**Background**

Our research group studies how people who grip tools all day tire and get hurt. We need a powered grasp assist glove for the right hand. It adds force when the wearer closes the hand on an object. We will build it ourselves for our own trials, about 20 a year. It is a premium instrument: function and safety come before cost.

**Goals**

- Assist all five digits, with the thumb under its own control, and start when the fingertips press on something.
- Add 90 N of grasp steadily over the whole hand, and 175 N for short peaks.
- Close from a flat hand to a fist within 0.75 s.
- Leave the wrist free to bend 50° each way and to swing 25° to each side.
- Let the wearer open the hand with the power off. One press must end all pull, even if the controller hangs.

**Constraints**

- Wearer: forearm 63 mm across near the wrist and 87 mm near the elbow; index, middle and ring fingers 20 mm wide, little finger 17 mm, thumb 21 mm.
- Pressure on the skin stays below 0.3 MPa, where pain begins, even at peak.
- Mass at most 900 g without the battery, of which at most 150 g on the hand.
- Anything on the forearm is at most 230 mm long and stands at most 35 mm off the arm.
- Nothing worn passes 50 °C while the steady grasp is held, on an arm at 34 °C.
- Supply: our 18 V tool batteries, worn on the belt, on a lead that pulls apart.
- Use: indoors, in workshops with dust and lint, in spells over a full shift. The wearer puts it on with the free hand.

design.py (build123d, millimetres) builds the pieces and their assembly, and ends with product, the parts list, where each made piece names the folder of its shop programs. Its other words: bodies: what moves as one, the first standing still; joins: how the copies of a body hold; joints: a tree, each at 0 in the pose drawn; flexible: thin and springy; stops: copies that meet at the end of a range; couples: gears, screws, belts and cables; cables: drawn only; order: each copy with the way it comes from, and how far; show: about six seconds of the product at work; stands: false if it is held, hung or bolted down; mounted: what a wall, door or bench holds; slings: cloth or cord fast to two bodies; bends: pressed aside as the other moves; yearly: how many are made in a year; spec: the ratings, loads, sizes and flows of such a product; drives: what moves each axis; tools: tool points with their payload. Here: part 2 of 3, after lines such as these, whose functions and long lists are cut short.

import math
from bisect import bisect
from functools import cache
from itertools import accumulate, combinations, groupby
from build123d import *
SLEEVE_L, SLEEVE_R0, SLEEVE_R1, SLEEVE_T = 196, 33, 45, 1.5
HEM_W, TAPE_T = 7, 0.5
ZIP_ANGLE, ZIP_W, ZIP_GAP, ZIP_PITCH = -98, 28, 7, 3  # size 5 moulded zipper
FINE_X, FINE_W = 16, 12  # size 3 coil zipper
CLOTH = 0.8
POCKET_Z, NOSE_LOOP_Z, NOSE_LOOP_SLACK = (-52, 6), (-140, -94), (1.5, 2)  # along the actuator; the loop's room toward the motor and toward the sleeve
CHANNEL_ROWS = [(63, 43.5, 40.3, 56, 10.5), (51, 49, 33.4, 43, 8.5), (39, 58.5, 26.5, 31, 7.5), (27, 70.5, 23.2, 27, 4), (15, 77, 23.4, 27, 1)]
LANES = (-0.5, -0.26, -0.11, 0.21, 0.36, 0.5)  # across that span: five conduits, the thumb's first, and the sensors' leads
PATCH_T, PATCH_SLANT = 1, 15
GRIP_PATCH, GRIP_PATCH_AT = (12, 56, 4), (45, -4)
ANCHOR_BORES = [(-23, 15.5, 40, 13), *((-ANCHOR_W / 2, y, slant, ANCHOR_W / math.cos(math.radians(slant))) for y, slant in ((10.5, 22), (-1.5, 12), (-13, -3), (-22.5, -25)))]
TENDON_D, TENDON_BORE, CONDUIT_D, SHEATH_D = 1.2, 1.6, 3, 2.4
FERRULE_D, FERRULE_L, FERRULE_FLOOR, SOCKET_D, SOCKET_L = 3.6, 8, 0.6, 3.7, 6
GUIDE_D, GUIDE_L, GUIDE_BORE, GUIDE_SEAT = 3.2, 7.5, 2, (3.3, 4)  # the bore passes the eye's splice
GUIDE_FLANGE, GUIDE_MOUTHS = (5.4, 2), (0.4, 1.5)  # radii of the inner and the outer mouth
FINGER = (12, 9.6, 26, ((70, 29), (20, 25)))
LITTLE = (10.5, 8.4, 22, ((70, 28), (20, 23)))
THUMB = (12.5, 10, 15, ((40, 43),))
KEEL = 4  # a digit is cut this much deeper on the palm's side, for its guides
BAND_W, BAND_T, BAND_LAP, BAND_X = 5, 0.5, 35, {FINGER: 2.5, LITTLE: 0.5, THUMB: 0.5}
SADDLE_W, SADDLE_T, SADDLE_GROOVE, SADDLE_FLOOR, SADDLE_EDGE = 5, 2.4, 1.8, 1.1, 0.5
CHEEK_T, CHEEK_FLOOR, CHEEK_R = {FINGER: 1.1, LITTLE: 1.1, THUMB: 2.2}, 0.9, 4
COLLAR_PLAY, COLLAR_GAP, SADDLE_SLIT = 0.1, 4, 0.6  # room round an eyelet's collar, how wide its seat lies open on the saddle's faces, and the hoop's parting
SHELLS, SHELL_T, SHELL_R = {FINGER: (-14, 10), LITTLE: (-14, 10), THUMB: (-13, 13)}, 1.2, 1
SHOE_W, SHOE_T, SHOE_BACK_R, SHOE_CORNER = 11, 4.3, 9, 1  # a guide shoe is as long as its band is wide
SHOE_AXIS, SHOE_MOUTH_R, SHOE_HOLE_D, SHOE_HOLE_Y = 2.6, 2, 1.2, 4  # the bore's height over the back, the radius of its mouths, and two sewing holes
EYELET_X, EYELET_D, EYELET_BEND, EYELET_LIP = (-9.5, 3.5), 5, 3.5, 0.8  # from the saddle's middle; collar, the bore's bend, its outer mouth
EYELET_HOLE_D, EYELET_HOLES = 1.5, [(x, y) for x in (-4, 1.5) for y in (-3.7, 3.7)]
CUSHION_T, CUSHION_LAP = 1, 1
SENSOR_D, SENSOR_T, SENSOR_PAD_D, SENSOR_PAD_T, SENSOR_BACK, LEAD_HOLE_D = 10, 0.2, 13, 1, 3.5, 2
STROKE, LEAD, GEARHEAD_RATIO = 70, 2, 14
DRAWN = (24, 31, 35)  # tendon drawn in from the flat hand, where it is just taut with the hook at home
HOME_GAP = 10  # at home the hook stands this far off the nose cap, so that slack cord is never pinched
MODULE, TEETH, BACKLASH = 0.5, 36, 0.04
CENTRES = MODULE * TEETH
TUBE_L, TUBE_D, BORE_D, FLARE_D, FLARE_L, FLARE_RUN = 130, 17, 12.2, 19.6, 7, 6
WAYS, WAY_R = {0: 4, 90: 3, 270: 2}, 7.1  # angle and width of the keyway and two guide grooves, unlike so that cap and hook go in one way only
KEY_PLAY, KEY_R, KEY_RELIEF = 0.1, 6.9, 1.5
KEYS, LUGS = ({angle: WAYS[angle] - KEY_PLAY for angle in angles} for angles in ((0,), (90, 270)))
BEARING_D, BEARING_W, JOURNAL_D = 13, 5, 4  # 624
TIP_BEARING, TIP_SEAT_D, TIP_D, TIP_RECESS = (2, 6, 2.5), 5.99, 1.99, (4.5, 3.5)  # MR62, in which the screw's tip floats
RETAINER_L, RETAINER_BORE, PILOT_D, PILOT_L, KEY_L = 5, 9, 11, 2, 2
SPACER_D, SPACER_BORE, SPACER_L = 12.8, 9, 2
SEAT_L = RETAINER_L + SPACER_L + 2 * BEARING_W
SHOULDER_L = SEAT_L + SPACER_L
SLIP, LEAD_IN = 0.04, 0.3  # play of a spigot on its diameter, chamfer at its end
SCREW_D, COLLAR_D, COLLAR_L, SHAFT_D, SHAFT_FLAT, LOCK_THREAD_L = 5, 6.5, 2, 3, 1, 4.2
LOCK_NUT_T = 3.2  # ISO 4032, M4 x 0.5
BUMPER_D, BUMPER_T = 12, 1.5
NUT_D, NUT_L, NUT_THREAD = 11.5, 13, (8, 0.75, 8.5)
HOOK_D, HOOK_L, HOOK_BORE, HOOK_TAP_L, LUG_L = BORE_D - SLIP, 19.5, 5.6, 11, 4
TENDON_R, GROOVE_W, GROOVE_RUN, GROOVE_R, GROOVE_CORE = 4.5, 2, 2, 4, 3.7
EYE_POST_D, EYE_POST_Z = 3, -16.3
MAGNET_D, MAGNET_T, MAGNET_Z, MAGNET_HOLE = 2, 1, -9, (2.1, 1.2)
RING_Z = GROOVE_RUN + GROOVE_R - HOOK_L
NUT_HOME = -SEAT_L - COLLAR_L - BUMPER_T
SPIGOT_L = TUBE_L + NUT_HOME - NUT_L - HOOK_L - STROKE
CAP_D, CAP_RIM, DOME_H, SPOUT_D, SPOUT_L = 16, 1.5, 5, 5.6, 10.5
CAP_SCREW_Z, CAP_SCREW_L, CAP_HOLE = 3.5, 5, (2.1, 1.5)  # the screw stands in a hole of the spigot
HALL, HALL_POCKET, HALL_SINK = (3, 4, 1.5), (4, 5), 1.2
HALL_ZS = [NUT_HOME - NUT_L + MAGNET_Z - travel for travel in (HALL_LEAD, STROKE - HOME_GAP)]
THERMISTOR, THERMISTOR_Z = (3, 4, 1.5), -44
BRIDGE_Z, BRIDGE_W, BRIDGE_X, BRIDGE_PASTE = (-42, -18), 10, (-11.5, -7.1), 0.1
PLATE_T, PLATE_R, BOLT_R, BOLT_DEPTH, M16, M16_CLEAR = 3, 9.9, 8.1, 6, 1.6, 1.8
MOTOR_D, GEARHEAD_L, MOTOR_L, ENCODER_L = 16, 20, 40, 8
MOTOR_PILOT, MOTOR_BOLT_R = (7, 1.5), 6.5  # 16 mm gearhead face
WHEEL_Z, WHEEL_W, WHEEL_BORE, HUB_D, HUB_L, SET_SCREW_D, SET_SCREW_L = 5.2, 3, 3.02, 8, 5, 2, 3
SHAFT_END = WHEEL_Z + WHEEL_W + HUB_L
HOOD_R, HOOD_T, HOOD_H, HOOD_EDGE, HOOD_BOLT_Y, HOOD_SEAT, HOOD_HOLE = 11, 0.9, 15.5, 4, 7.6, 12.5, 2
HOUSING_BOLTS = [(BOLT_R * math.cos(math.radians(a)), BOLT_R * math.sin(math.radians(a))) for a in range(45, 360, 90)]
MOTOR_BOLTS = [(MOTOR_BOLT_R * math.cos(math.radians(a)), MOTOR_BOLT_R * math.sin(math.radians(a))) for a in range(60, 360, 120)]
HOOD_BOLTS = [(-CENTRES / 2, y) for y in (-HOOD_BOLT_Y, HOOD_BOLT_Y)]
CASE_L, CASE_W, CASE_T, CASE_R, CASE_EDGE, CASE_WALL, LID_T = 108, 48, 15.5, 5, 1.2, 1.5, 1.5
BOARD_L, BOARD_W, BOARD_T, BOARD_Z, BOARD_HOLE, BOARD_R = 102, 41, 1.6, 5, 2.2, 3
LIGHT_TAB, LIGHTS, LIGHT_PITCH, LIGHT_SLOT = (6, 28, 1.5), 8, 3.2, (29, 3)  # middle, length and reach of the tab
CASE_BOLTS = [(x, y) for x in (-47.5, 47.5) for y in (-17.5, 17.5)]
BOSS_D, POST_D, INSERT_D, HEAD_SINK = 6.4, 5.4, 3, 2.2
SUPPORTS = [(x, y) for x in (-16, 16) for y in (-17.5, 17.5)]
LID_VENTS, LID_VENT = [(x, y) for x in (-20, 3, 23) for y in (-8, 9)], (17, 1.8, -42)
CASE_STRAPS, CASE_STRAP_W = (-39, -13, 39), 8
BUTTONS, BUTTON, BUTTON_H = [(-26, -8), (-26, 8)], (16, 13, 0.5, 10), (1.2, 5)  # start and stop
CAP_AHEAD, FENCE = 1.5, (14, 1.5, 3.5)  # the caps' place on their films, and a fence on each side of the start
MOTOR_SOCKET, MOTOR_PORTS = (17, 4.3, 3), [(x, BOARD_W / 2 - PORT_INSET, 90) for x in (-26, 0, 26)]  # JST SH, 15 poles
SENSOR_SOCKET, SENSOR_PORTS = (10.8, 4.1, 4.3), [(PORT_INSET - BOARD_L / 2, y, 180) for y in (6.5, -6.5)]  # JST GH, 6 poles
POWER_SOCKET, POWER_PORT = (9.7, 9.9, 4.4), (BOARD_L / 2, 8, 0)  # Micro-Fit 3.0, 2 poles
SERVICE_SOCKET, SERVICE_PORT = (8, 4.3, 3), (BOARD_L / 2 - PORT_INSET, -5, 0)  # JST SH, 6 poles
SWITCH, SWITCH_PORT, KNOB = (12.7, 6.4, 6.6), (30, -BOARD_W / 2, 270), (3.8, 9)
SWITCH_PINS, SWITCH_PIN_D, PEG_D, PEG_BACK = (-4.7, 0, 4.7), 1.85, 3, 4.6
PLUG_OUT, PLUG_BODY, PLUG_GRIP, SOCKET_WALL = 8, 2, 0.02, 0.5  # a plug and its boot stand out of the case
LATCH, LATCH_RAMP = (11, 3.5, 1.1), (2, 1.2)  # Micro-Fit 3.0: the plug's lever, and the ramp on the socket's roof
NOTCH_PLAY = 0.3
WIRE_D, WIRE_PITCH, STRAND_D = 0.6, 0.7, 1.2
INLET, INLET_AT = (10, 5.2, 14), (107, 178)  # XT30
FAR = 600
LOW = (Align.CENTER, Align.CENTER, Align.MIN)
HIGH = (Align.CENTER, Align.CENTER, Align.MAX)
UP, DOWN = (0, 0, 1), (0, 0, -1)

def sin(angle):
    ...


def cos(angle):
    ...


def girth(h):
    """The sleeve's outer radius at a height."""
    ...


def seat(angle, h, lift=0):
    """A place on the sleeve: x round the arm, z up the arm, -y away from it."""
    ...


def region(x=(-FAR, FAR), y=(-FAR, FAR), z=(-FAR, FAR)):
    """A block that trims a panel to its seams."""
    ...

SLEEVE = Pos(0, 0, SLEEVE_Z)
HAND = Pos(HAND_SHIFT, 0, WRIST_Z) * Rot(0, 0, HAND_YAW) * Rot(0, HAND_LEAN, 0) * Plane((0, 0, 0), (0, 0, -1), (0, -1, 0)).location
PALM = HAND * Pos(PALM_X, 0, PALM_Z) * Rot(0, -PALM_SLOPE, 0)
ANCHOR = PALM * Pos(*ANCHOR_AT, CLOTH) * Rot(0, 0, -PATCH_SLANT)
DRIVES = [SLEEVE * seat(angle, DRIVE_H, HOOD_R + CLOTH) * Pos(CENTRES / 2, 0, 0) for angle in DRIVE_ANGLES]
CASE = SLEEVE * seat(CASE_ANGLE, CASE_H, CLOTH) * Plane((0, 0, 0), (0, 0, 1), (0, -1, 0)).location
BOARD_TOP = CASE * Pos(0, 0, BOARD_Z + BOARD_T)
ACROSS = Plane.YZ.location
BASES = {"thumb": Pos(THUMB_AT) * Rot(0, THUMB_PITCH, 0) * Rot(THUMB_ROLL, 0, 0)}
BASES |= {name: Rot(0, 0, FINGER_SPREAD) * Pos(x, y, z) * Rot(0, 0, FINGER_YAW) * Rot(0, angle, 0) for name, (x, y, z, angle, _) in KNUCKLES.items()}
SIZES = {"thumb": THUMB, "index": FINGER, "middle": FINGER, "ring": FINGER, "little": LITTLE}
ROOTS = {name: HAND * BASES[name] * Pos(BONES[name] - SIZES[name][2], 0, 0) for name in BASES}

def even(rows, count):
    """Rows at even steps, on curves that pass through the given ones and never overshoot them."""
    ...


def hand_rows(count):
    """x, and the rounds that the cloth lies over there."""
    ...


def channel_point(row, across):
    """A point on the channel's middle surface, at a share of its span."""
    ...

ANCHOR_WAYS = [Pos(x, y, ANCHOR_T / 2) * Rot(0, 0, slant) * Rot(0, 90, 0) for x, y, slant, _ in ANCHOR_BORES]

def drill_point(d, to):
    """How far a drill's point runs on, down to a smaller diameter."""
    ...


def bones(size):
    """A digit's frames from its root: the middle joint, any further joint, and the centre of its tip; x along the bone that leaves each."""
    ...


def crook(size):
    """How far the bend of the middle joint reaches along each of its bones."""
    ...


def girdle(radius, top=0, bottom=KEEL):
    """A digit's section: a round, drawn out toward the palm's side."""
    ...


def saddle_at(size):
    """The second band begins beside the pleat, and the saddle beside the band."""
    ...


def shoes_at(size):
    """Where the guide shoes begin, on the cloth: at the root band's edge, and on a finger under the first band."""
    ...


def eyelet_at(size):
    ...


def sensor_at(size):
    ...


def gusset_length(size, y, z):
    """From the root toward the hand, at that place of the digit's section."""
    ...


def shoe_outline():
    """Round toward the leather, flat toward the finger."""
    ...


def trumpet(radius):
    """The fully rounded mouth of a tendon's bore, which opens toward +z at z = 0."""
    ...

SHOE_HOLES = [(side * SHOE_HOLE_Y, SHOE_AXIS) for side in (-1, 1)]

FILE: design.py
def make_guide_shoe():
    """The tendon runs through it along z. It is whipped to its band through a hole on each side, clear of the tendon."""
    with BuildPart() as shoe:
        extrude(shoe_outline(), amount=BAND_W)
        with Locations(*SHOE_HOLES):
            Cylinder(SHOE_HOLE_D / 2, BAND_W, align=LOW, mode=Mode.SUBTRACT)
        with Locations((0, SHOE_AXIS)):
            Cylinder(GUIDE_BORE / 2, BAND_W, align=LOW, mode=Mode.SUBTRACT)
        for end in (Pos(0, SHOE_AXIS, BAND_W), Pos(0, SHOE_AXIS) * Rot(180, 0, 0)):
            add(end * trumpet(SHOE_MOUTH_R), mode=Mode.SUBTRACT)
    return shoe.part


EYELET_OUT = EYELET_BEND + EYELET_LIP - SHOE_AXIS


def make_tendon_eyelet():
    """It turns the tendon out to the saddle's loop, where it no longer slides. It lies on the leather at z = 0, sewn through four holes,
    and its collar stands through the leather in the saddle's seat, against the second band's edge."""
    start, end = EYELET_X
    with BuildPart() as eyelet:
        with BuildSketch(Plane.YZ.offset(start)):
            add(shoe_outline())
        extrude(amount=end - start)
        with Locations((0, 0, -EYELET_OUT)):
            Cylinder(EYELET_D / 2, EYELET_OUT + SHOE_AXIS, align=LOW)
        with BuildLine(Plane.XZ):
            FilletPolyline((start, SHOE_AXIS), (0, SHOE_AXIS), (0, -EYELET_OUT), radius=EYELET_BEND)
        with BuildSketch(Plane.YZ.offset(start)):
            with Locations((0, SHOE_AXIS)):
                Circle(GUIDE_BORE / 2)
        sweep(mode=Mode.SUBTRACT)
        add(Pos(start, 0, SHOE_AXIS) * Rot(0, -90, 0) * trumpet(SHOE_MOUTH_R), mode=Mode.SUBTRACT)
        add(Pos(0, 0, -EYELET_OUT) * Rot(180, 0, 0) * trumpet(EYELET_LIP), mode=Mode.SUBTRACT)
        with Locations(*EYELET_HOLES):
            Cylinder(EYELET_HOLE_D / 2, SHOE_T, align=LOW, mode=Mode.SUBTRACT)
    return eyelet.part


def cushion(length):
    """Foam between a shoe or an eyelet and the finger; it laps over every edge."""
    with BuildPart() as foam:
        with BuildSketch():
            RectangleRounded(length + 2 * CUSHION_LAP, SHOE_W + 2 * CUSHION_LAP, 2 * CUSHION_LAP)
        extrude(amount=CUSHION_T)
    return foam.part


def make_shoe_cushion():
    return cushion(BAND_W)


def make_eyelet_cushion():
    return cushion(EYELET_X[1] - EYELET_X[0])


def flattened(radius, top, side, corner):
    """A digit's section that is cut back to a flat on each side."""
    with BuildSketch() as outline:
        add(girdle(radius, -top))
        Rectangle(2 * side, FAR, mode=Mode.INTERSECT)
        fillet([point for point in outline.vertices() if abs(point.X) > side / 2], corner)
    return outline.sketch


def round_saddle(size, lift):
    """Round a saddle, that far over the floor of its groove."""
    return flattened(size[0] + SADDLE_FLOOR + lift, SHELL_T + CLOTH, size[0] - CLOTH + CHEEK_FLOOR + lift, CHEEK_R + lift).wire()


def saddle(size):
    """A grooved hoop carries all of the tendon's loop. Its ends butt on the eyelet's collar, so that the loop can't tighten on the digit.
    Its shell lies under the pads and the second band, and spreads their load and its own along the back of the bone."""
    radius, side, (start, end) = size[0], size[0] - CLOTH, SHELLS[size]
    groove = ACROSS * round_saddle(size, SADDLE_GROOVE / 2)
    with BuildPart() as shell:
        with BuildSketch(Plane.YZ.offset(start)):
            add(flattened(radius + SHELL_T, 0, side, SHELL_R))
            Circle(radius, mode=Mode.SUBTRACT)
            split(bisect_by=Plane.ZX.offset(math.sqrt(radius ** 2 - (side - CLOTH) ** 2)))
        extrude(amount=end - start)
        fillet([edge for edge in shell.edges().filter_by(GeomType.CIRCLE) if math.isclose(edge.radius, radius)], SADDLE_EDGE)
    with BuildPart() as hoop:
        with BuildSketch(Plane.YZ):
            add(flattened(radius + SADDLE_T, SHELL_T + CLOTH, side + CHEEK_T[size], CHEEK_R))
            add(flattened(radius, 0, side, SHELL_R), mode=Mode.SUBTRACT)
        extrude(amount=SADDLE_W / 2, both=True)
        fillet([edge for face in hoop.faces().filter_by(Plane.YZ) for edge in face.outer_wire().edges()], SADDLE_EDGE)
        with BuildSketch(Plane(groove @ 0, (1, 0, 0), groove % 0)):
            Circle(SADDLE_GROOVE / 2)
        sweep(path=groove, is_frenet=True, mode=Mode.SUBTRACT)
        # The collar's seat, the slot by which the loop's legs reach the groove, and the parting that lets the ends follow the eyelet until its band is taut
        with Locations((0, 0, CLOTH - radius - KEEL)):
            Cylinder(EYELET_D / 2 + COLLAR_PLAY, EYELET_OUT + COLLAR_PLAY, align=HIGH, mode=Mode.SUBTRACT)
            Box(SADDLE_W, COLLAR_GAP, EYELET_OUT + COLLAR_PLAY, align=HIGH, mode=Mode.SUBTRACT)
            Box(SADDLE_GROOVE, EYELET_D, 2 * SADDLE_T, align=HIGH, mode=Mode.SUBTRACT)
            Box(SADDLE_W, SADDLE_SLIT, 2 * SADDLE_T, align=HIGH, mode=Mode.SUBTRACT)
        add(shell.part)
    return hoop.part


def make_finger_saddle():
    return saddle(FINGER)


def make_little_saddle():
    return saddle(LITTLE)


def make_thumb_saddle():
    return saddle(THUMB)


def disc_on(radius, thickness, d):
    """A thin disc bent round the palm's side of a digit, its inner face at that radius."""
    with BuildPart() as disc:
        with BuildSketch(Plane.YZ):
            Circle(radius + thickness)
            Circle(radius, mode=Mode.SUBTRACT)
        extrude(amount=d, both=True)
        with BuildSketch():
            Ellipse(d / 2, (radius + thickness / 2) * math.sin(d / (2 * radius + thickness)))
        extrude(amount=-2 * radius, mode=Mode.INTERSECT)
    return disc.part


def make_finger_sensor_pad():
    return disc_on(FINGER[0] + SENSOR_T, SENSOR_PAD_T, SENSOR_PAD_D)


def make_little_sensor_pad():
    return disc_on(LITTLE[0] + SENSOR_T, SENSOR_PAD_T, SENSOR_PAD_D)


def make_thumb_sensor_pad():
    return disc_on(THUMB[0] + SENSOR_T, SENSOR_PAD_T, SENSOR_PAD_D)


def make_finger_sensor():
    return disc_on(FINGER[0], SENSOR_T, SENSOR_D)


def make_little_sensor():
    return disc_on(LITTLE[0], SENSOR_T, SENSOR_D)


def make_thumb_sensor():
    return disc_on(THUMB[0], SENSOR_T, SENSOR_D)


# ---- Actuator


def turned(*corners):
    """A solid of revolution about z through corners (diameter, z)."""
    with BuildPart() as body:
        with BuildSketch(Plane.XZ):
            Polygon(*((d / 2, z) for d, z in corners), align=None)
        revolve(axis=Axis.Z)
    return body.part


def relief_x(d, width):
    """How far out the reliefs beside a key lie."""
    return math.sqrt((d / 2) ** 2 - (width / 2 + KEY_RELIEF / 2) ** 2) + KEY_RELIEF / 4


def mouth(d):
    """The lead-in of a bore that opens toward +z at z = 0."""
    return turned((0, 0), (d + 2 * LEAD_IN, 0), (d, -LEAD_IN), (0, -LEAD_IN))


def keyed(d, keys):
    """A round with keys for the housing's grooves; the cutter relieves their roots."""
    with BuildSketch() as outline:
        Circle(d / 2)
        for angle, width in keys.items():
            Rectangle(KEY_R, width, rotation=angle, align=(Align.MIN, Align.CENTER))
        Circle(KEY_R, mode=Mode.INTERSECT)
        with Locations(*[Rot(0, 0, angle) * Pos(relief_x(d, width), side * (width + KEY_RELIEF) / 2) for angle, width in keys.items() for side in (-1, 1)]):
            Circle(KEY_RELIEF / 2, mode=Mode.SUBTRACT)
    return outline.sketch


HOUSING_OUTSIDE = [(FLARE_D - 2 * LEAD_IN, 0), (FLARE_D, -LEAD_IN), (FLARE_D, -FLARE_L - 2), (TUBE_D, -FLARE_L - 2 - FLARE_RUN),
                   (TUBE_D, FLARE_L + FLARE_RUN - TUBE_L), (FLARE_D, FLARE_L - TUBE_L), (FLARE_D, LEAD_IN - TUBE_L), (FLARE_D - 2 * LEAD_IN, -TUBE_L)]


def make_housing():
    with BuildPart() as housing:
        add(turned(*HOUSING_OUTSIDE, (BORE_D + 2 * LEAD_IN, -TUBE_L), (BORE_D, LEAD_IN - TUBE_L), (BORE_D, -SHOULDER_L),
                   (BEARING_D, -SHOULDER_L), (BEARING_D, -LEAD_IN), (BEARING_D + 2 * LEAD_IN, 0)))
        with BuildSketch():
            for angle, width in WAYS.items():
                Rectangle(WAY_R, width, rotation=angle, align=(Align.MIN, Align.CENTER))
        extrude(amount=-TUBE_L, mode=Mode.SUBTRACT)
        with Locations(*HOUSING_BOLTS):
            Cylinder(M16 / 2, BOLT_DEPTH, align=HIGH, mode=Mode.SUBTRACT)
        with Locations((0, 0, CAP_SCREW_Z - TUBE_L)):
            Cylinder(SET_SCREW_D / 2, FLARE_D, rotation=(0, -90, 0), align=LOW, mode=Mode.SUBTRACT)
        with BuildSketch(Plane.YZ.offset(HALL_SINK - TUBE_D / 2)):
            with Locations(*[(0, z) for z in HALL_ZS]):
                RectangleRounded(*HALL_POCKET, 1)
        extrude(amount=-TUBE_D, mode=Mode.SUBTRACT)
    return housing.part


# The axis and radius of each face of the heat bridge: on the housing, and on the motor
BRIDGE_SEATS = [(0, TUBE_D / 2 + SLIP), (-CENTRES, MOTOR_D / 2 + BRIDGE_PASTE)]


def make_heat_bridge():
    """A rib that leads the motor's heat into the housing: bonded to the tube with filled epoxy, with heat paste toward the motor."""
    with BuildPart() as bridge:
        add(region(BRIDGE_X, (-BRIDGE_W / 2, BRIDGE_W / 2), BRIDGE_Z))
        for x, radius in BRIDGE_SEATS:
            with Locations((x, 0)):
                Cylinder(radius, TUBE_L, align=HIGH, mode=Mode.SUBTRACT)
    return bridge.part


def make_retainer():
    """Shuts the bearings in their seat and centres the end plate."""
    d, pilot = BEARING_D - SLIP, PILOT_D - SLIP
    with BuildPart() as retainer:
        add(turned((0, -RETAINER_L), (d - 2 * LEAD_IN, -RETAINER_L), (d, LEAD_IN - RETAINER_L), (d, -KEY_L), (pilot, -KEY_L),
                   (pilot, PILOT_L - LEAD_IN), (pilot - 2 * LEAD_IN, PILOT_L), (0, PILOT_L)))
        extrude(keyed(d, KEYS), amount=-KEY_L)
        Cylinder(RETAINER_BORE / 2, 4 * RETAINER_L, mode=Mode.SUBTRACT)
    return retainer.part


def make_spacer():
    """Bears on the outer ring alone; the front one brings the tendon's pull to the housing's shoulder."""
    return turned((SPACER_BORE, 0), (SPACER_D, 0), (SPACER_D, SPACER_L - LEAD_IN), (SPACER_D - 2 * LEAD_IN, SPACER_L), (SPACER_BORE, SPACER_L))


def make_bumper():
    """It sits on the front spacer, clear of the turning screw."""
    with BuildPart() as bumper:
        with BuildSketch():
            Circle(BUMPER_D / 2)
            Circle(SPACER_BORE / 2, mode=Mode.SUBTRACT)
        extrude(amount=BUMPER_T)
    return bumper.part


SCREW_TIP = SPIGOT_L - TUBE_L


def make_ball_screw():
    thread_end = LOCK_THREAD_L - RETAINER_L - SPACER_L
    with BuildPart() as screw:
        add(turned((0, SCREW_TIP - TIP_BEARING[2]), (TIP_D, SCREW_TIP - TIP_BEARING[2]), (TIP_D, SCREW_TIP + 0.3), (SCREW_D, SCREW_TIP + 0.3),
                   (SCREW_D, -SEAT_L - COLLAR_L), (COLLAR_D, -SEAT_L - COLLAR_L), (COLLAR_D, -SEAT_L), (JOURNAL_D, -SEAT_L), (JOURNAL_D, thread_end),
                   (SHAFT_D, thread_end), (SHAFT_D, SHAFT_END - LEAD_IN), (SHAFT_D - 2 * LEAD_IN, SHAFT_END), (0, SHAFT_END)))
        add(region(y=(SHAFT_FLAT, FAR), z=(WHEEL_Z + WHEEL_W, FAR)), mode=Mode.SUBTRACT)
    return screw.part


def make_ball_nut():
    """Its rear face is z = 0; the threaded nose takes the hook."""
    d, _, length = NUT_THREAD
    return turned((SCREW_D + 0.1, 0), (NUT_D - 2 * LEAD_IN, 0), (NUT_D, -LEAD_IN), (NUT_D, -NUT_L), (d, -NUT_L), (d, -NUT_L - length), (SCREW_D + 0.1, -NUT_L - length))


def groove_line():
    """The tendon's way round the hook, seen from the side (x, z)."""
    turn = GROOVE_RUN - HOOK_L
    with BuildLine() as way:
        Line((0, -HOOK_L - GROOVE_W), (0, turn))
        RadiusArc((0, turn), (GROOVE_R, RING_Z), GROOVE_R)
        Line((GROOVE_R, RING_Z), (HOOK_D, RING_Z))
    return way.wire()

def make_hook():
    """A pair's bight slides in its polished groove; the thumb's cord goes three quarters round, and ends in a spliced eye over the post, which the bore covers.
    The bore guides it, so that a one-sided pull doesn't tilt the nut, and two lugs keep the nut from turning."""
    with BuildPart() as groove:
        with BuildSketch(Plane.XZ):
            SlotArc(groove_line(), GROOVE_W)
        extrude(amount=HOOK_D, both=True)
        with Locations((0, 0, RING_Z)):
            Cylinder(HOOK_D - 1, GROOVE_W)
        Cylinder(GROOVE_CORE, 4 * HOOK_L, mode=Mode.SUBTRACT)
    with BuildPart() as hook:
        extrude(keyed(HOOK_D, LUGS), amount=-LUG_L)
        add(turned((0, -LUG_L), (HOOK_D, -LUG_L), (HOOK_D, LEAD_IN - HOOK_L), (HOOK_D - 2 * LEAD_IN, -HOOK_L), (0, -HOOK_L)), rotation=(0, 0, 90))
        Cylinder(HOOK_BORE / 2, HOOK_L, align=HIGH, mode=Mode.SUBTRACT)
        Cylinder(NUT_THREAD[0] / 2, HOOK_TAP_L, align=HIGH, mode=Mode.SUBTRACT)
        add(groove.part, mode=Mode.SUBTRACT)
        add(mouth(NUT_THREAD[0]), mode=Mode.SUBTRACT)
        with Locations((MAGNET_HOLE[1] - HOOK_D / 2, 0, MAGNET_Z)):
            Cylinder(MAGNET_HOLE[0] / 2, HOOK_D, rotation=(0, -90, 0), align=LOW, mode=Mode.SUBTRACT)
        with BuildSketch(Plane.YZ.offset(-GROOVE_CORE)):
            with Locations((0, RING_Z)):
                Rectangle(2 * HOOK_D, HOOK_L, align=(Align.CENTER, Align.MAX))
            with Locations((0, EYE_POST_Z)):
                Circle(EYE_POST_D / 2, mode=Mode.SUBTRACT)
        extrude(amount=-HOOK_D, mode=Mode.SUBTRACT)
    return hook.part


DOME_R = ((CAP_D / 2) ** 2 + DOME_H ** 2) / (2 * DOME_H)
SPOUTS = [(0, y) for y in (-TENDON_R, TENDON_R)]
SPIGOT_D = BORE_D - SLIP
SPIGOT_LEAD = [(SPIGOT_D - 2 * LEAD_IN, SPIGOT_L), (2 * KEY_R, SPIGOT_L - LEAD_IN - KEY_R + SPIGOT_D / 2)]


def make_nose_cap():
    """Its shoulder is z = 0. The conduits' ferrules are glued into the spouts, and the spigot carries the screw's tip."""
    with BuildPart() as cap:
        with BuildSketch(Plane.XZ):
            with BuildLine():
                Polyline((0, -CAP_RIM - DOME_H), (0, 0), (CAP_D / 2, 0), (CAP_D / 2, -CAP_RIM))
                RadiusArc((CAP_D / 2, -CAP_RIM), (0, -CAP_RIM - DOME_H), DOME_R)
            make_face()
        revolve(axis=Axis.Z)
        extrude(keyed(SPIGOT_D, KEYS), amount=SPIGOT_L)
        add(turned(SPIGOT_LEAD[0], (CAP_D, SPIGOT_L), (CAP_D, SPIGOT_LEAD[1][1] - CAP_D / 2 + KEY_R)), mode=Mode.SUBTRACT)
        with Locations(*SPOUTS):
            Cylinder(SPOUT_D / 2, SPOUT_L, align=HIGH)
            Cylinder(TENDON_BORE / 2, 4 * SPOUT_L, mode=Mode.SUBTRACT)
            with Locations((0, 0, -SPOUT_L)):
                Cylinder(SOCKET_D / 2, SOCKET_L, align=LOW, mode=Mode.SUBTRACT)
        for x, y in SPOUTS:
            add(Pos(x, y, SPIGOT_L) * mouth(TENDON_BORE), mode=Mode.SUBTRACT)
        with Locations((CAP_HOLE[1] - SPIGOT_D / 2, 0, CAP_SCREW_Z)):
            Cylinder(CAP_HOLE[0] / 2, CAP_D, rotation=(0, -90, 0), align=LOW, mode=Mode.SUBTRACT)
        with Locations((0, 0, SPIGOT_L)):
            Cylinder(TIP_SEAT_D / 2, TIP_BEARING[2], align=HIGH, mode=Mode.SUBTRACT)
            Cylinder(TIP_RECESS[0] / 2, TIP_RECESS[1], align=HIGH, mode=Mode.SUBTRACT)
            add(mouth(TIP_SEAT_D), mode=Mode.SUBTRACT)
    return cap.part


PLATE_BORES = [(0, PILOT_D), (-CENTRES, MOTOR_PILOT[0])]


def plate_outline():
    with BuildSketch() as outline:
        with Locations((-CENTRES / 2, 0)):
            SlotCenterToCenter(CENTRES, 2 * PLATE_R)
    return outline.sketch


def make_end_plate():
    with BuildPart() as plate:
        extrude(plate_outline(), amount=PLATE_T)
        Cylinder(PILOT_D / 2, PLATE_T, align=LOW, mode=Mode.SUBTRACT)
        with Locations(*HOUSING_BOLTS):
            Cylinder(M16_CLEAR / 2, PLATE_T, align=LOW, mode=Mode.SUBTRACT)
        with Locations((-CENTRES, 0)):
            Cylinder(MOTOR_PILOT[0] / 2, PLATE_T, align=LOW, mode=Mode.SUBTRACT)
            with Locations(*MOTOR_BOLTS):
                Cylinder(M16_CLEAR / 2, PLATE_T, align=LOW, mode=Mode.SUBTRACT)
        with Locations(*HOOD_BOLTS):
            Cylinder(M16 / 2, PLATE_T, align=LOW, mode=Mode.SUBTRACT)
        for x, d in PLATE_BORES:
            add(Pos(x, 0) * Rot(180, 0, 0) * mouth(d), mode=Mode.SUBTRACT)
    return plate.part


def make_transfer_wheel():
    """Involute teeth of 20 degrees, and a hub with a set screw."""
    pitch = MODULE * TEETH / 2
    base, root, tip = pitch * cos(20), pitch - 1.25 * MODULE, pitch + MODULE
    involute = lambda r: math.degrees(math.tan(a := math.acos(min(base / r, 1))) - a)
    half = lambda r: 90 / TEETH - math.degrees(BACKLASH / 2 / pitch) + involute(pitch) - involute(r)
    with BuildPart() as wheel:
        with BuildSketch():
            with BuildLine():
                for k in range(TEETH):
                    spot = lambda r, side, k=k: (r * cos(360 * k / TEETH + side * half(r)), r * sin(360 * k / TEETH + side * half(r)))
                    ThreePointArc(spot(root, -1), spot(pitch, -1), spot(tip, -1))
                    Line(spot(tip, -1), spot(tip, 1))
                    ThreePointArc(spot(tip, 1), spot(pitch, 1), spot(root, 1))
                    Line(spot(root, 1), spot(root, -1, k + 1))
            make_face()
        extrude(amount=WHEEL_W)
        top = WHEEL_W + HUB_L
        add(turned((0, WHEEL_W), (HUB_D, WHEEL_W), (HUB_D, top - LEAD_IN), (HUB_D - 2 * LEAD_IN, top), (0, top)))
        Cylinder(WHEEL_BORE / 2, top, align=LOW, mode=Mode.SUBTRACT)
        add(Rot(180, 0, 0) * mouth(WHEEL_BORE), mode=Mode.SUBTRACT)
        with Locations((0, 0, WHEEL_W + HUB_L / 2)):
            Cylinder(SET_SCREW_D / 2, HUB_D, rotation=(-90, 0, 0), align=LOW, mode=Mode.SUBTRACT)
    return wheel.part


def make_end_cover():
    """Its skirt slips over the end plate, and two pillars stand on it."""
    def cup(inset):
        with BuildPart() as shape:
            with BuildSketch():
                with Locations((-CENTRES / 2, 0)):
                    SlotCenterToCenter(CENTRES, 2 * (HOOD_R - inset))
            extrude(amount=HOOD_H - inset)
            fillet(shape.edges().group_by(Axis.Z)[-1], HOOD_EDGE - inset)
        return shape.part

    with BuildPart() as cover:
        add(cup(0))
        add(cup(HOOD_T), mode=Mode.SUBTRACT)
        with Locations(*[(x, y, PLATE_T) for x, y in HOOD_BOLTS]):
            Cylinder(1.9, HOOD_H - PLATE_T, align=LOW)
        with Locations(*[(x, y, HOOD_SEAT - 1.5) for x, y in HOOD_BOLTS]):
            Cylinder(2.7, HOOD_H, align=LOW)
        add(cup(0), mode=Mode.INTERSECT)
        with Locations(*[(x, y, HOOD_SEAT) for x, y in HOOD_BOLTS]):
            Cylinder(HOOD_HOLE / 2, HOOD_SEAT - PLATE_T, align=HIGH, mode=Mode.SUBTRACT)
            Cylinder(1.7, HOOD_H, align=LOW, mode=Mode.SUBTRACT)
    return cover.part


# ---- Bought parts

MOTOR_END = -GEARHEAD_L - MOTOR_L


def make_gearhead():
    (pilot, high), shaft = MOTOR_PILOT, SHAFT_D + 0.1
    with BuildPart() as gearhead:
        add(turned((shaft, high), (pilot - 0.02, high), (pilot - 0.02, 0), (MOTOR_D, 0), (MOTOR_D, -GEARHEAD_L),
                   (MOTOR_D - 3, -GEARHEAD_L), (MOTOR_D - 3, -6), (shaft, -6)))
        with Locations(*MOTOR_BOLTS):
            Cylinder(M16 / 2, 4, align=HIGH, mode=Mode.SUBTRACT)
    return gearhead.part


def make_gearhead_shaft():
    """The planet carriers with the output shaft."""
    with BuildPart() as shaft:
        add(turned((0, SHAFT_END), (SHAFT_D - 2 * LEAD_IN, SHAFT_END), (SHAFT_D, SHAFT_END - LEAD_IN), (SHAFT_D, -6.1), (MOTOR_D - 3.4, -6.1),
                   (MOTOR_D - 3.4, 1 - GEARHEAD_L), (3.2, 1 - GEARHEAD_L), (3.2, 6 - GEARHEAD_L), (0, 6 - GEARHEAD_L)))
        add(region(y=(SHAFT_FLAT, FAR), z=(WHEEL_Z + WHEEL_W, FAR)), mode=Mode.SUBTRACT)
    return shaft.part


def make_motor():
    return turned((2.1, -GEARHEAD_L), (MOTOR_D, -GEARHEAD_L), (MOTOR_D, MOTOR_END), (2.1, MOTOR_END), (2.1, MOTOR_END + 4),
                  (7.4, MOTOR_END + 4), (7.4, -GEARHEAD_L - 4), (2.1, -GEARHEAD_L - 4))


def make_rotor():
    """Magnet and shaft, with the sun wheel in the gearhead."""
    return turned((0, 5.5 - GEARHEAD_L), (3, 5.5 - GEARHEAD_L), (3, 0.5 - GEARHEAD_L), (2, 0.5 - GEARHEAD_L), (2, -GEARHEAD_L - 4.1), (7, -GEARHEAD_L - 4.1),
                  (7, MOTOR_END + 4.1), (2, MOTOR_END + 4.1), (2, MOTOR_END - 3), (0, MOTOR_END - 3))


def make_encoder():
    end = MOTOR_END - ENCODER_L
    return turned((0, MOTOR_END - 4), (4, MOTOR_END - 4), (4, MOTOR_END), (MOTOR_D, MOTOR_END), (MOTOR_D, end + 0.5), (MOTOR_D - 1, end), (0, end))


def ring(bore, d, width):
    return turned((bore, 0), (d, 0), (d, width), (bore, width))


def make_inner_ring():
    return ring(JOURNAL_D, 6.9, BEARING_W)


def make_outer_ring():
    return ring(7.4, BEARING_D, BEARING_W)


def make_tip_inner_ring():
    return ring(TIP_BEARING[0], 3.2, TIP_BEARING[2])


def make_tip_outer_ring():
    return ring(3.4, *TIP_BEARING[1:])


def make_lock_nut():
    with BuildPart() as nut:
        with BuildSketch():
            RegularPolygon(3.5, 6, major_radius=False)
        extrude(amount=LOCK_NUT_T)
        add(turned((JOURNAL_D, 0), (7, 0), (8.2, 0.45), (8.2, LOCK_NUT_T - 0.45), (7, LOCK_NUT_T), (JOURNAL_D, LOCK_NUT_T)), mode=Mode.INTERSECT)
    return nut.part


def cap_screw(d, length, head, key):
    with BuildPart() as screw:
        add(turned((0, d), (head - 0.2, d), (head, d - 0.15), (head, 0), (d, 0), (d, 0.2 - length), (d - 0.4, -length), (0, -length)))
        with BuildSketch(Plane.XY.offset(d)):
            RegularPolygon(key / 2, 6, major_radius=False)
        extrude(amount=-0.55 * d, mode=Mode.SUBTRACT)
    return screw.part


def make_housing_screw():
    return cap_screw(M16, 8, 3, 1.5)


def make_motor_screw():
    return cap_screw(M16, 6, 3, 1.5)


def make_cover_screw():
    return cap_screw(M16, 12, 3, 1.5)


def make_lid_screw():
    return cap_screw(2, 12, 3.8, 1.5)


def set_screw(length):
    with BuildPart() as screw:
        add(turned((0, 0), (SET_SCREW_D, 0), (SET_SCREW_D, 0.25 - length), (SET_SCREW_D - 0.5, -length), (0, -length)))
        with BuildSketch():
            RegularPolygon(0.45, 6, major_radius=False)
        extrude(amount=-1.2, mode=Mode.SUBTRACT)
    return screw.part


def make_cap_set_screw():
    return set_screw(CAP_SCREW_L)


def make_wheel_set_screw():
    return set_screw(SET_SCREW_L)


def make_insert():
    return turned((2, 0), (INSERT_D, 0), (INSERT_D, -4), (2, -4))


def make_magnet():
    with BuildPart() as magnet:
        Cylinder(MAGNET_D / 2, MAGNET_T, align=LOW)
    return magnet.part


def make_home_sensor():
    """The drive homes on the one at the open end; the other ends the pull before the bumper."""
    with BuildPart() as sensor:
        Box(HALL[1], HALL[0], HALL[2], align=LOW)
        chamfer(sensor.edges().filter_by(Axis.Z), 0.4)
    return sensor.part


def make_thermistor():
    """Potted to fit the motor's can."""
    with BuildPart() as probe:
        add(region((-THERMISTOR[0] / 2, THERMISTOR[0] / 2), (0, MOTOR_D / 2 + THERMISTOR[2]), (0, THERMISTOR[1])))
        Cylinder(MOTOR_D / 2, THERMISTOR[1], align=LOW, mode=Mode.SUBTRACT)
    return probe.part


def make_conduit_ferrule():
    """Its floor is z = 0; the conduit is crimped in the end that stands out of the socket."""
    return turned((TENDON_BORE, 0), (FERRULE_D - 2 * LEAD_IN, 0), (FERRULE_D, -LEAD_IN), (FERRULE_D, -FERRULE_L), (CONDUIT_D + 0.1, -FERRULE_L),
                  (CONDUIT_D + 0.1, -FERRULE_FLOOR), (TENDON_BORE, -FERRULE_FLOOR))


def make_tendon_guide():
    """A flanged eyelet with both mouths rounded; the tendon leaves it at the flange."""
    (flange, thickness), (inner, outer) = GUIDE_FLANGE, GUIDE_MOUTHS
    with BuildPart() as guide:
        add(turned((GUIDE_BORE, 0), (GUIDE_D, 0), (GUIDE_D, GUIDE_L - thickness), (flange, GUIDE_L - thickness), (flange, GUIDE_L), (GUIDE_BORE, GUIDE_L)))
        add(Rot(180, 0, 0) * trumpet(inner), mode=Mode.SUBTRACT)
        add(Pos(0, 0, GUIDE_L) * trumpet(outer), mode=Mode.SUBTRACT)
    return guide.part


def socket(size):
    """Its mouth is x = 0 and faces +x; a rib keys the plug."""
    width, depth, high = size
    with BuildPart() as body:
        add(region((-depth, 0), (-width / 2, width / 2), (0, high)))
        add(region((1 - depth, 0), (SOCKET_WALL - width / 2, width / 2 - SOCKET_WALL), (SOCKET_WALL, high - SOCKET_WALL)), mode=Mode.SUBTRACT)
        add(region((1 - depth, 0), (-0.4, 0.4), (high - 2 * SOCKET_WALL, high)))
    return body.part


def plug(size):
    """With the boot that holds its wires, on which the lid's tongue bears."""
    width, depth, high = size
    with BuildPart() as body:
        add(region((1 - depth, PLUG_BODY), (SOCKET_WALL - width / 2 - PLUG_GRIP, width / 2 - SOCKET_WALL + PLUG_GRIP), (SOCKET_WALL, high - SOCKET_WALL)))
        add(region((1 - depth, 0.5), (-0.5, 0.5), (high - 2 * SOCKET_WALL - 0.1, high)), mode=Mode.SUBTRACT)
        add(region((PLUG_BODY, PLUG_OUT), (-width / 2, width / 2), (0, high)))
    return body.part


def make_motor_socket():
    return socket(MOTOR_SOCKET)


def make_motor_plug():
    return plug(MOTOR_SOCKET)


def make_sensor_socket():
    return socket(SENSOR_SOCKET)


def make_sensor_plug():
    return plug(SENSOR_SOCKET)


def make_power_socket():
    (run, rise), high = LATCH_RAMP, POWER_SOCKET[2]
    with BuildPart() as body:
        add(socket(POWER_SOCKET))
        with BuildSketch(Plane.XZ):
            Polygon((0, high), (-run, high + rise), (-run, high), align=None)
        extrude(amount=LATCH[1] / 4, both=True)
    return body.part


def make_power_plug():
    """Its lever reaches over the socket's ramp, and is pressed outside the case; the barb is left off"""
    (length, width, thickness), high = LATCH, POWER_SOCKET[2]
    under = high + LATCH_RAMP[1] + 0.1
    with BuildPart() as body:
        add(plug(POWER_SOCKET))
        add(region((PLUG_BODY, PLUG_BODY + thickness), (-width / 2, width / 2), (high, under)))
        add(region((PLUG_OUT - length, PLUG_OUT), (-width / 2, width / 2), (under, under + thickness)))
    return body.part


def make_power_switch():
    width, depth, high = SWITCH
    with BuildPart() as switch:
        add(region((-depth, 0), (-width / 2, width / 2), (0, high)))
        with Locations((0, KNOB[0] / 2, high / 2)):
            Box(KNOB[1], KNOB[0], KNOB[0], align=(Align.MIN, Align.CENTER, Align.CENTER))
    return switch.part


def make_battery_inlet():
    """The belt battery's lead pulls out of it."""
    with BuildPart() as inlet:
        with BuildSketch():
            RectangleRounded(*INLET[:2], 1.5)
        extrude(amount=INLET[2])
        with Locations((-2.5, 0, INLET[2]), (2.5, 0, INLET[2])):
            Cylinder(1, 6, align=HIGH, mode=Mode.SUBTRACT)
    return inlet.part


def button(high):
    length, width, film, d = BUTTON
    with BuildPart() as key:
        with BuildSketch():
            RectangleRounded(length, width, 2.5)
        extrude(amount=film)
        with Locations((CAP_AHEAD, 0)):
            Cylinder(d / 2, high, align=LOW)
        fillet(key.edges().group_by(Axis.Z)[-1], 0.5)
    return key.part


def make_button():
    """The start: it lies low between two fences."""
    return button(BUTTON_H[0])


def make_stop_button():
    """It stands above the fences, so that a thumb or a flat hand meets it first."""
    return button(BUTTON_H[1])


# ---- Electronics


def port(x, y, turn):
    return Pos(x, y, 0) * Rot(0, 0, turn)


def board_outline():
    middle, length, reach = LIGHT_TAB
    with BuildSketch() as outline:
        RectangleRounded(BOARD_L, BOARD_W, BOARD_R)
        with Locations((middle, -BOARD_W / 2)):
            Rectangle(length, 2 * reach)
        fillet([v for v in outline.vertices() if abs(abs(v.X - middle) - length / 2) < 0.01], 0.7)
    return outline.sketch


def make_board():
    with BuildPart() as board:
        extrude(board_outline(), amount=BOARD_T)
        with Locations(*CASE_BOLTS):
            Cylinder(BOARD_HOLE / 2, BOARD_T, align=LOW, mode=Mode.SUBTRACT)
        with Locations(*[port(*SWITCH_PORT) * Pos(-SWITCH[1] / 2, y) for y in SWITCH_PINS]):
            Cylinder(SWITCH_PIN_D / 2, BOARD_T, align=LOW, mode=Mode.SUBTRACT)
        with Locations(port(*POWER_PORT) * Pos(-PEG_BACK, 0)):
            Cylinder(PEG_D / 2, BOARD_T, align=LOW, mode=Mode.SUBTRACT)
    return board.part


RIM_Z = CASE_T - LID_T
SIGNAL_PORTS = [*((p, MOTOR_SOCKET) for p in MOTOR_PORTS), *((p, SENSOR_SOCKET) for p in SENSOR_PORTS), (SERVICE_PORT, SERVICE_SOCKET)]


def make_case():
    """Each plug lies in a notch that is open to the rim."""
    top = BOARD_Z + BOARD_T
    with BuildPart() as case:
        with BuildSketch():
            RectangleRounded(CASE_L, CASE_W, CASE_R)
        extrude(amount=RIM_Z)
        fillet(case.edges().group_by(Axis.Z)[0], CASE_EDGE)
        with BuildSketch(Plane.XY.offset(CASE_WALL)):
            RectangleRounded(CASE_L - 2 * CASE_WALL, CASE_W - 2 * CASE_WALL, CASE_R - CASE_WALL)
        extrude(amount=RIM_Z, mode=Mode.SUBTRACT)
        with Locations(*CASE_BOLTS):
            Cylinder(BOSS_D / 2, BOARD_Z, align=LOW)
            Cylinder(INSERT_D / 2, BOARD_Z, align=LOW, mode=Mode.SUBTRACT)
        with Locations(*SUPPORTS):
            Cylinder(1.5, BOARD_Z, align=LOW)
        for place, (width, _, _) in [*SIGNAL_PORTS, (POWER_PORT, POWER_SOCKET)]:
            with Locations(Pos(0, 0, top) * port(*place)):
                Box(PLUG_OUT, width + 2 * NOTCH_PLAY, CASE_T, align=(Align.MIN, Align.CENTER, Align.MIN), mode=Mode.SUBTRACT)
        with Locations(Pos(0, 0, top + 1) * port(*SWITCH_PORT)):
            Box(PLUG_OUT, 2 * KNOB[0] + 1, CASE_T, align=(Align.MIN, Align.CENTER, Align.MIN), mode=Mode.SUBTRACT)
    return case.part


def make_lid():
    """Its posts clamp the board, its tongues shut the notches down to the plugs' boots, its slots let the drivers' heat out, and two fences guard the start."""
    with BuildSketch() as wall:
        RectangleRounded(CASE_L, CASE_W, CASE_R)
        RectangleRounded(CASE_L - 2 * CASE_WALL, CASE_W - 2 * CASE_WALL, CASE_R - CASE_WALL, mode=Mode.SUBTRACT)
    with BuildPart() as lid:
        with BuildSketch(Plane.XY.offset(RIM_Z)):
            RectangleRounded(CASE_L, CASE_W, CASE_R)
        extrude(amount=LID_T)
        fillet(lid.edges().group_by(Axis.Z)[-1], CASE_EDGE)
        for place, (width, _, high) in SIGNAL_PORTS:
            with BuildSketch(Plane.XY.offset(RIM_Z)):
                add(wall.sketch)
                with Locations(port(*place)):
                    Rectangle(PLUG_OUT, width, align=(Align.MIN, Align.CENTER), mode=Mode.INTERSECT)
            extrude(amount=BOARD_Z + BOARD_T + high - RIM_Z)
        with Locations(*[(x, y, RIM_Z) for x, y in CASE_BOLTS]):
            Cylinder(POST_D / 2, RIM_Z - BOARD_Z - BOARD_T, align=HIGH)
            Cylinder(BOSS_D / 2, HEAD_SINK, align=HIGH)
            Cylinder(1.2, 2 * CASE_T, mode=Mode.SUBTRACT)
        with Locations(*[(x, y, CASE_T) for x, y in CASE_BOLTS]):
            Cylinder(2.1, HEAD_SINK, align=HIGH, mode=Mode.SUBTRACT)
        with BuildSketch(Plane.XY.offset(RIM_Z)):
            with Locations(*LID_VENTS):
                SlotOverall(*LID_VENT)
            with Locations((LIGHT_TAB[0], 0.5 - BOARD_W / 2)):
                SlotOverall(*LIGHT_SLOT)
        extrude(amount=LID_T, mode=Mode.SUBTRACT)
        with BuildSketch(Plane.XY.offset(RIM_Z)):
            with Locations(*[(BUTTONS[0][0] + CAP_AHEAD, BUTTONS[0][1] + side * (BUTTON[1] + FENCE[1] + NOTCH_PLAY) / 2) for side in (-1, 1)]):
                SlotOverall(*FENCE[:2])
        extrude(amount=LID_T + FENCE[2])
        fillet(lid.edges().group_by(Axis.Z)[-1], 0.5)
    return lid.part


# ---- Places

AXES = ("thumb pull", "index pull", "ring pull")
UNITS, FLOATS = ([axis.replace("pull", word) for axis in AXES] for word in ("actuator", "float"))
PULLED = (("thumb",), ("index", "middle"), ("ring", "little"))
FINGER_ROOTS = [ROOTS[name] for name in BASES if SIZES[name] == FINGER]
NUTS = [drive * Pos(0, 0, NUT_HOME - STROKE + HOME_GAP + drawn) for drive, drawn in zip(DRIVES, DRAWN)]
HOOKS = [nut * Pos(0, 0, -NUT_L) for nut in NUTS]
MOTORS = [drive * Pos(-CENTRES, 0, 0) for drive in DRIVES]
OUTPUTS = [motor * Rot(0, 0, 180 / TEETH) for motor in MOTORS]
SHAFTS = [shaft for pair in zip(DRIVES, OUTPUTS) for shaft in pair]
BEARINGS = [drive * Pos(0, 0, k * BEARING_W - SEAT_L) for drive in DRIVES for k in (0, 1)]
TIPS = [drive * Pos(0, 0, SCREW_TIP - TIP_BEARING[2]) for drive in DRIVES]
ZIP = SLEEVE * Rot(0, 0, ZIP_ANGLE + 90)
OUTWARD = Rot(90, 0, 0)
FINE_STOPS = [-math.degrees(math.acos((FINE_X + side * FINE_W / 7) / girth(SLEEVE_L - HEM_W))) for side in (-1, 1)]
INLET_PLACE = SLEEVE * seat(*INLET_AT, CLOTH + INLET[1] / 2)
NOSE_LOOP = Rot(0, 0, 11) * Pos(-NOSE_LOOP_SLACK[0] / 2, NOSE_LOOP_SLACK[1] / 2, NOSE_LOOP_Z[0]) * Rot(0, 0, 180)
FLOAT = MOTOR_END - ENCODER_L - NOSE_LOOP_Z[1]  # how far an actuator slides toward the wrist before its encoder meets the nose loop
END_STRAP = Plane((0, 0, POCKET_Z[1]), (0, 0, 1), (-1, 0, 0)).location
HEEL, GRIP_PLACE = PALM * Pos(0, 0, -PATCH_T), PALM * Pos(*GRIP_PATCH_AT, -PATCH_T) * Rot(0, 0, -PATCH_SLANT)
LAP_UP = ACROSS * Rot(0, 0, 180 - BAND_LAP / 2)
# Each digit's conduit: its spout, z toward the nut, and its bore in the anchor, z toward the digit
NOZZLES = [DRIVES[k] * Pos(*SPOUTS[side], -TUBE_L - SPOUT_L) for k, side in ((0, 1), (1, 0), (1, 1), (2, 1), (2, 0))]
BORES = [ANCHOR * way for way in ANCHOR_WAYS]
FERRULES = [nozzle * Pos(0, 0, SOCKET_L) for nozzle in NOZZLES] + [bore * Pos(0, 0, SOCKET_L + drill_point(SOCKET_D, FERRULE_D - 2 * LEAD_IN)) for bore in BORES]
# Each digit's guide in the anchor, z along the tendon, and its shoes and its eyelet, x along the tendon
GUIDES = {name: bore * Pos(0, 0, length - GUIDE_SEAT[1]) for name, bore, (*_, length) in zip(BASES, BORES, ANCHOR_BORES)}
SHOES = {name: [ROOTS[name] * place for place in shoes_at(size)] for name, size in SIZES.items()}
EYELETS = {name: ROOTS[name] * eyelet_at(size) for name, size in SIZES.items()}
REAR_PAD, PAD = (Plane((way * SADDLE_W / 2, 0, 0), UP, (way, 0, 0)).location for way in (-1, 1))


# ---- Cables


def at(place, *point):
    return tuple((place * Pos(*point)).position) if point else tuple(place.position)


def toward(place, *way):
    return tuple(Vector(at(place, *way)) - place.position)


def stop(body, place, point=(0, 0, 0), way=None):
    """A point of a cable's way, in a place's own frame."""
    return body, Vector(at(place, *point)), way and Vector(toward(place, *way))


def on_sleeve(angle, h, lift):
    return stop("sleeve", SLEEVE * seat(angle, h, lift))


def backward(stops):
    return [(body, point, way and -way) for body, point, way in stops[::-1]]


def cable(d, finish, stops):
    """Where a stop gives no direction, the cable runs as a circle through it and its neighbours would."""
    through = []
    for k, (body, point, way) in enumerate(stops):
        if not way:
            before, after = point - stops[max(k - 1, 0)][1], stops[min(k + 1, len(stops) - 1)][1] - point
            way = before * after.length ** 2 + after * before.length ** 2 if 0 < k < len(stops) - 1 else before + after
        through.append([body, list(point), list(way.normalized())])
    return {"d": d, "finish": finish, "through": through}


def wires(finishes, stops, place):
    """Thin wires side by side, along the place's y."""
    aside = Vector(toward(place, 0, WIRE_PITCH, 0))
    return [cable(WIRE_D, f"{finish} plastic", [(body, point + aside * (k - (len(finishes) - 1) / 2), way) for body, point, way in stops]) for k, finish in enumerate(finishes)]


def strands(finishes, stops):
    """A harness whose strands lie side by side, flat on the forearm."""
    middle = [(body, Vector(point), Vector(way)) for body, point, way in cable(STRAND_D, "", stops)["through"]]
    aside = lambda point, way: way.cross(Vector(point.X, point.Y, 0)).normalized() * STRAND_D
    return [cable(STRAND_D, f"{finish} plastic", [(body, point + aside(point, way) * (k - (len(finishes) - 1) / 2), way) for body, point, way in middle])
            for k, finish in enumerate(finishes)]


def lane(k):
    """Down the channel."""
    spots = [channel_point(row, LANES[k]) for row in even(CHANNEL_ROWS, 17)]
    return [("cuff", spots[n], spots[n + 1] - spots[n - 1]) for n in range(1, 16, 2)]


def conduit(name):
    """From the floor of its ferrule in the spout to the floor of its ferrule in the anchor."""
    k, unit = list(BASES).index(name), next(unit for unit, names in zip(UNITS, PULLED) if name in names)
    return [*(stop(unit, FERRULES[k], (0, 0, -z), DOWN) for z in (FERRULE_FLOOR, FERRULE_L)), *lane(k),
            *(stop("glove", FERRULES[len(NOZZLES) + k], (0, 0, -z), UP) for z in (FERRULE_L, FERRULE_FLOOR))]


def over_mouth(throat, radius, other):
    """Where a taut tendon that runs on to the other point leaves a rounded mouth; the throat's z points out of it."""
    x, y, z = (throat.inverse() * Pos(other)).position
    aside, ring, bend = math.hypot(x, y), GUIDE_BORE / 2 + radius, radius + TENDON_D / 2
    turn = max(math.atan2(aside - ring, z) + math.asin(bend / math.hypot(aside - ring, z)), 0)
    share = (ring - bend * math.cos(turn)) / max(aside, GUIDE_BORE / 2)
    return Vector(at(throat, x * share, y * share, bend * math.sin(turn)))

def spans(name):
    """A tendon's straight runs from mouth to mouth: over the palm, and across the middle joint."""
    first, second = f"{name} first bone", f"{name} second bone"
    throat = lambda body, place, x, way: (body, place * Pos(x - way * SHOE_MOUTH_R, 0, SHOE_AXIS) * Rot(0, 90 * way, 0), SHOE_MOUTH_R)
    mouths = [("glove", GUIDES[name] * Pos(0, 0, GUIDE_L - GUIDE_MOUTHS[1]), GUIDE_MOUTHS[1]), throat(first, SHOES[name][0], 0, -1),
              throat(first, SHOES[name][-1], BAND_W, 1), throat(second, EYELETS[name], EYELET_X[0], -1)]
    runs = []
    for (near, *out_of), (far, *into) in zip(mouths[::2], mouths[1::2]):
        end = into[0].position
        for _ in range(3):
            start = over_mouth(*out_of, end)
            end = over_mouth(*into, start)
        runs.append([(near, start, end - start), (far, end, end - start)])
    return runs


def sheath(span):
    """It ends just short of each mouth."""
    return [(body, point + way.normalized() * side * SHEATH_D / 2, way) for (body, point, way), side in zip(span, (1, -1))]


def leg(name):
    """From the anchor through the shoes, and round the eyelet's bend to the saddle's loop."""
    second, low, along_bone, (palm, joint) = f"{name} second bone", (GUIDE_BORE - TENDON_D) / 2, (1, 0, 0), spans(name)
    return [stop("glove", GUIDES[name], (0, 0, GUIDE_L / 2), UP), *palm, *(stop(f"{name} first bone", shoe, (BAND_W / 2, 0, SHOE_AXIS - low), along_bone) for shoe in SHOES[name]), *joint,
            stop(second, EYELETS[name], (-EYELET_BEND, 0, SHOE_AXIS - low), along_bone), stop(second, EYELETS[name], (-low, 0, -EYELET_OUT), DOWN)]


def round_hook(k, *angles):
    return [stop(f"{AXES[k]} nut", HOOKS[k], (TENDON_R * cos(a), TENDON_R * sin(a), RING_Z), (-sin(a), cos(a), 0)) for a in angles]


def tendon(k):
    """One cord round the hook, with a leg for each of its digits; the thumb's ends in an eye over the hook's post."""
    turn, nut = GROOVE_RUN - HOOK_L, f"{AXES[k]} nut"
    side = lambda y: [stop(nut, HOOKS[k], (x := GROOVE_R * (1 - cos(a)), y * math.sqrt(1 - (x / TENDON_R) ** 2), turn + GROOVE_R * sin(a)),
                           (0, 0, -1) if a == 0 else None) for a in (70, 35, 0)] + [stop(UNITS[k], DRIVES[k], (0, y, SCREW_TIP), (0, 0, -1))]
    ways = [side(math.copysign(TENDON_R, (DRIVES[k].inverse() * Pos(conduit(name)[0][1])).position.Y)) + conduit(name) + leg(name) for name in PULLED[k]]
    if len(ways) == 1:
        return round_hook(k, 225, 270, 315, 360) + ways[0]
    return backward(ways[1]) + [stop(nut, HOOKS[k], (TENDON_R, 0, RING_Z))] + ways[0]


def post_eye():
    """The thumb's spliced eye round the hook's post."""
    r, splice = (EYE_POST_D + TENDON_D) / 2, round_hook(0, 225)
    return [*backward(splice), *(stop(f"{AXES[0]} nut", HOOKS[0], (-GROOVE_CORE - TENDON_D / 2, r * sin(a), EYE_POST_Z + r * cos(a))) for a in range(0, 271, 45)), *splice]


def eye(name):
    """The spliced loop in a saddle's groove, from the eyelet's mouth and back to it."""
    line = round_saddle(SIZES[name], TENDON_D / 2)
    mouth = line.param_at_point((0, line.bounding_box().min.Y))
    return [stop(f"{name} second bone", ROOTS[name] * saddle_at(SIZES[name]) * ACROSS, line @ (t := (mouth + k / 24) % 1), line % t) for k in range(25)]


def on_hand(x, y, side, lift):
    """A stop on the glove's back (side 1) or palm (-1), that far outside its face."""
    x, rounds = min(hand_rows(400), key=lambda row: abs(row[0] - x))
    z = min((max(u * cos(a) + side * v * sin(a) + r for u, v, r in rounds) + lift - y * cos(a)) / sin(a) for a in range(4, 178, 2))
    return stop("glove", HAND, (x, y, side * z))


# Where the sensors' leads lie on the inside of the palm: the fingers' gather and pass the anchor's end, the thumb's passes behind it
PALM_LEADS = [(84, 27), (79, 6), (69, -16), (55, -33), (45, -37), (36, -31), (26, -24), (10, -16)]
THUMB_LEAD = [(40, 37), (26, 25), (16, 5), (4, -10)]
LEAD_BIGHTS = {"little": [(61, -23), (58, -23), (55, -30)]}  # slack that pays out as the digit opens


def sensor_lead(name):
    """From the fingertip, along the digit's side, where bending doesn't stretch it, and over the palm to the splice at the channel's lower end."""
    size, root, k = SIZES[name], ROOTS[name], list(BASES).index(name)
    wall, first, second = size[0] - 2 * CLOTH, f"{name} first bone", f"{name} second bone"
    y, low, back = wall - 1.4, -KEEL - 2, (-1, 0, 0)
    return [stop(second, root * sensor_at(size), (0, 0, -size[0]), (-0.3, 0.2, 1)), stop(second, root * sensor_at(size), (-2, y * 0.6, 2.6 - wall)),
            stop(second, root * saddle_at(size), (SADDLE_W, y, -KEEL)), stop(second, root * bones(size)[0], (crook(size), y, 2), back),
            stop(first, root, (size[2] - crook(size), y, 2), back), stop(first, root, (-gusset_length(size, y, low) - 1, y, low), back),
            *(on_hand(*spot, -1, -CLOTH - 1.6) for spot in LEAD_BIGHTS.get(name, []) + (PALM_LEADS[k - 1:] if k else THUMB_LEAD)), *backward(lane(5)[-1:])]


def plug_end(place, size, across=0):
    return stop("sleeve", BOARD_TOP * port(*place), (PLUG_OUT, across, size[2] / 2), (1, 0, 0))


# angle, height and lift of the motor harnesses, from the case, loose under the screw tubes, to each encoder, which they follow as it floats;
# the shortest lies in a bight before its encoder
HARNESS_WAYS = [[(83.5, 82, 16), (81, 88, 8), (70, 88, 1.8), *((angle, 88, 1.6) for angle in (45, 20, -5, -24)), (-39, 93, 7)],
                [(82, 97, 15), (80, 93, 7), (70, 93, 1.8), (45, 93, 1.6), (22, 93, 1.8), (6, 96, 7)],
                [(84, 120, 15), (82, 108, 7), (77, 99, 3), (66, 96, 2), (57, 89, 3), (46, 88, 8), (44, 93, 12)]]


def harness(k):
    return [plug_end(MOTOR_PORTS[k], MOTOR_SOCKET), *(on_sleeve(*spot) for spot in HARNESS_WAYS[k]), stop(UNITS[k], MOTORS[k], (0, 0, MOTOR_END - ENCODER_L), (0, 0, 1))]


def home_lead(k, z):
    """From one of the housing's Hall sensors, along the tube to the encoder, where it joins the harness."""
    end, x = MOTOR_END - ENCODER_L, -TUBE_D / 2
    on = math.copysign(1, end - z)
    beside = ((x - 0.8, 0, end), DOWN) if on < 0 else ((x - 0.8, 0, end - 14), UP)
    turn = ((x - 3.8, 0, end - 3), (-1, 0, 0)) if on < 0 else ((x - 3.8, 0, end - 7), (-1, 0, 1.5))
    return [stop(UNITS[k], DRIVES[k], point, way) for point, way in (
        ((x - 0.2, 0, z + on * HALL[1] / 2), (-1, 0, 1.5 * on)), ((x - 0.8, 0, z + 8 * on), (0, 0, on)), beside, turn, ((x - 6.8, 0, end), UP))]


def thermistor_lead(k):
    """Along the motor to the encoder, where it joins the harness."""
    end, y = MOTOR_END - ENCODER_L, MOTOR_D / 2 + 0.8
    return [stop(UNITS[k], MOTORS[k], point, way) for point, way in (((0, y, THERMISTOR_Z), DOWN), ((0, y, end), DOWN), ((0, y - 2.5, end - 2.5), (0, -1, 0)), ((0, y - 5, end), UP))]


def button_lead(k):
    x, y = BUTTONS[k]
    end = plug_end(SENSOR_PORTS[1], SENSOR_SOCKET, 2 - 4 * k)
    return [stop("sleeve", CASE, point, way) for point, way in (
        ((x - BUTTON[0] / 2 + 2, y, CASE_T + 1), (-1, 0, 0.2)), ((CASE_STRAPS[0], y * 0.8, CASE_T + CLOTH + 0.6), (-1, 0, 0)),
        ((-CASE_L / 2 - 2, y / 2 - 4, CASE_T + 0.8), (-1, 0, -0.2)), ((-CASE_L / 2 - PLUG_OUT, y / 3 - 6, 12.2), (0, 0, -1)))] + backward([end])


def sewn_round(body, place, outline, inset=0):
    """A row of stitches round an outline, that far inside it."""
    row = outline.wire().offset_2d(-inset) if inset else outline.wire()
    return [stop(body, place, row @ (k / 48), row % (k / 48)) for k in range(49)]


def on_digit(name, place, radius, angle, x=0):
    """A stop on a digit's section, at that angle from its back toward its left."""
    return stop(f"{name} second bone", ROOTS[name] * place, (x, radius * sin(angle), radius * cos(angle) - KEEL * (cos(angle) < 0)))
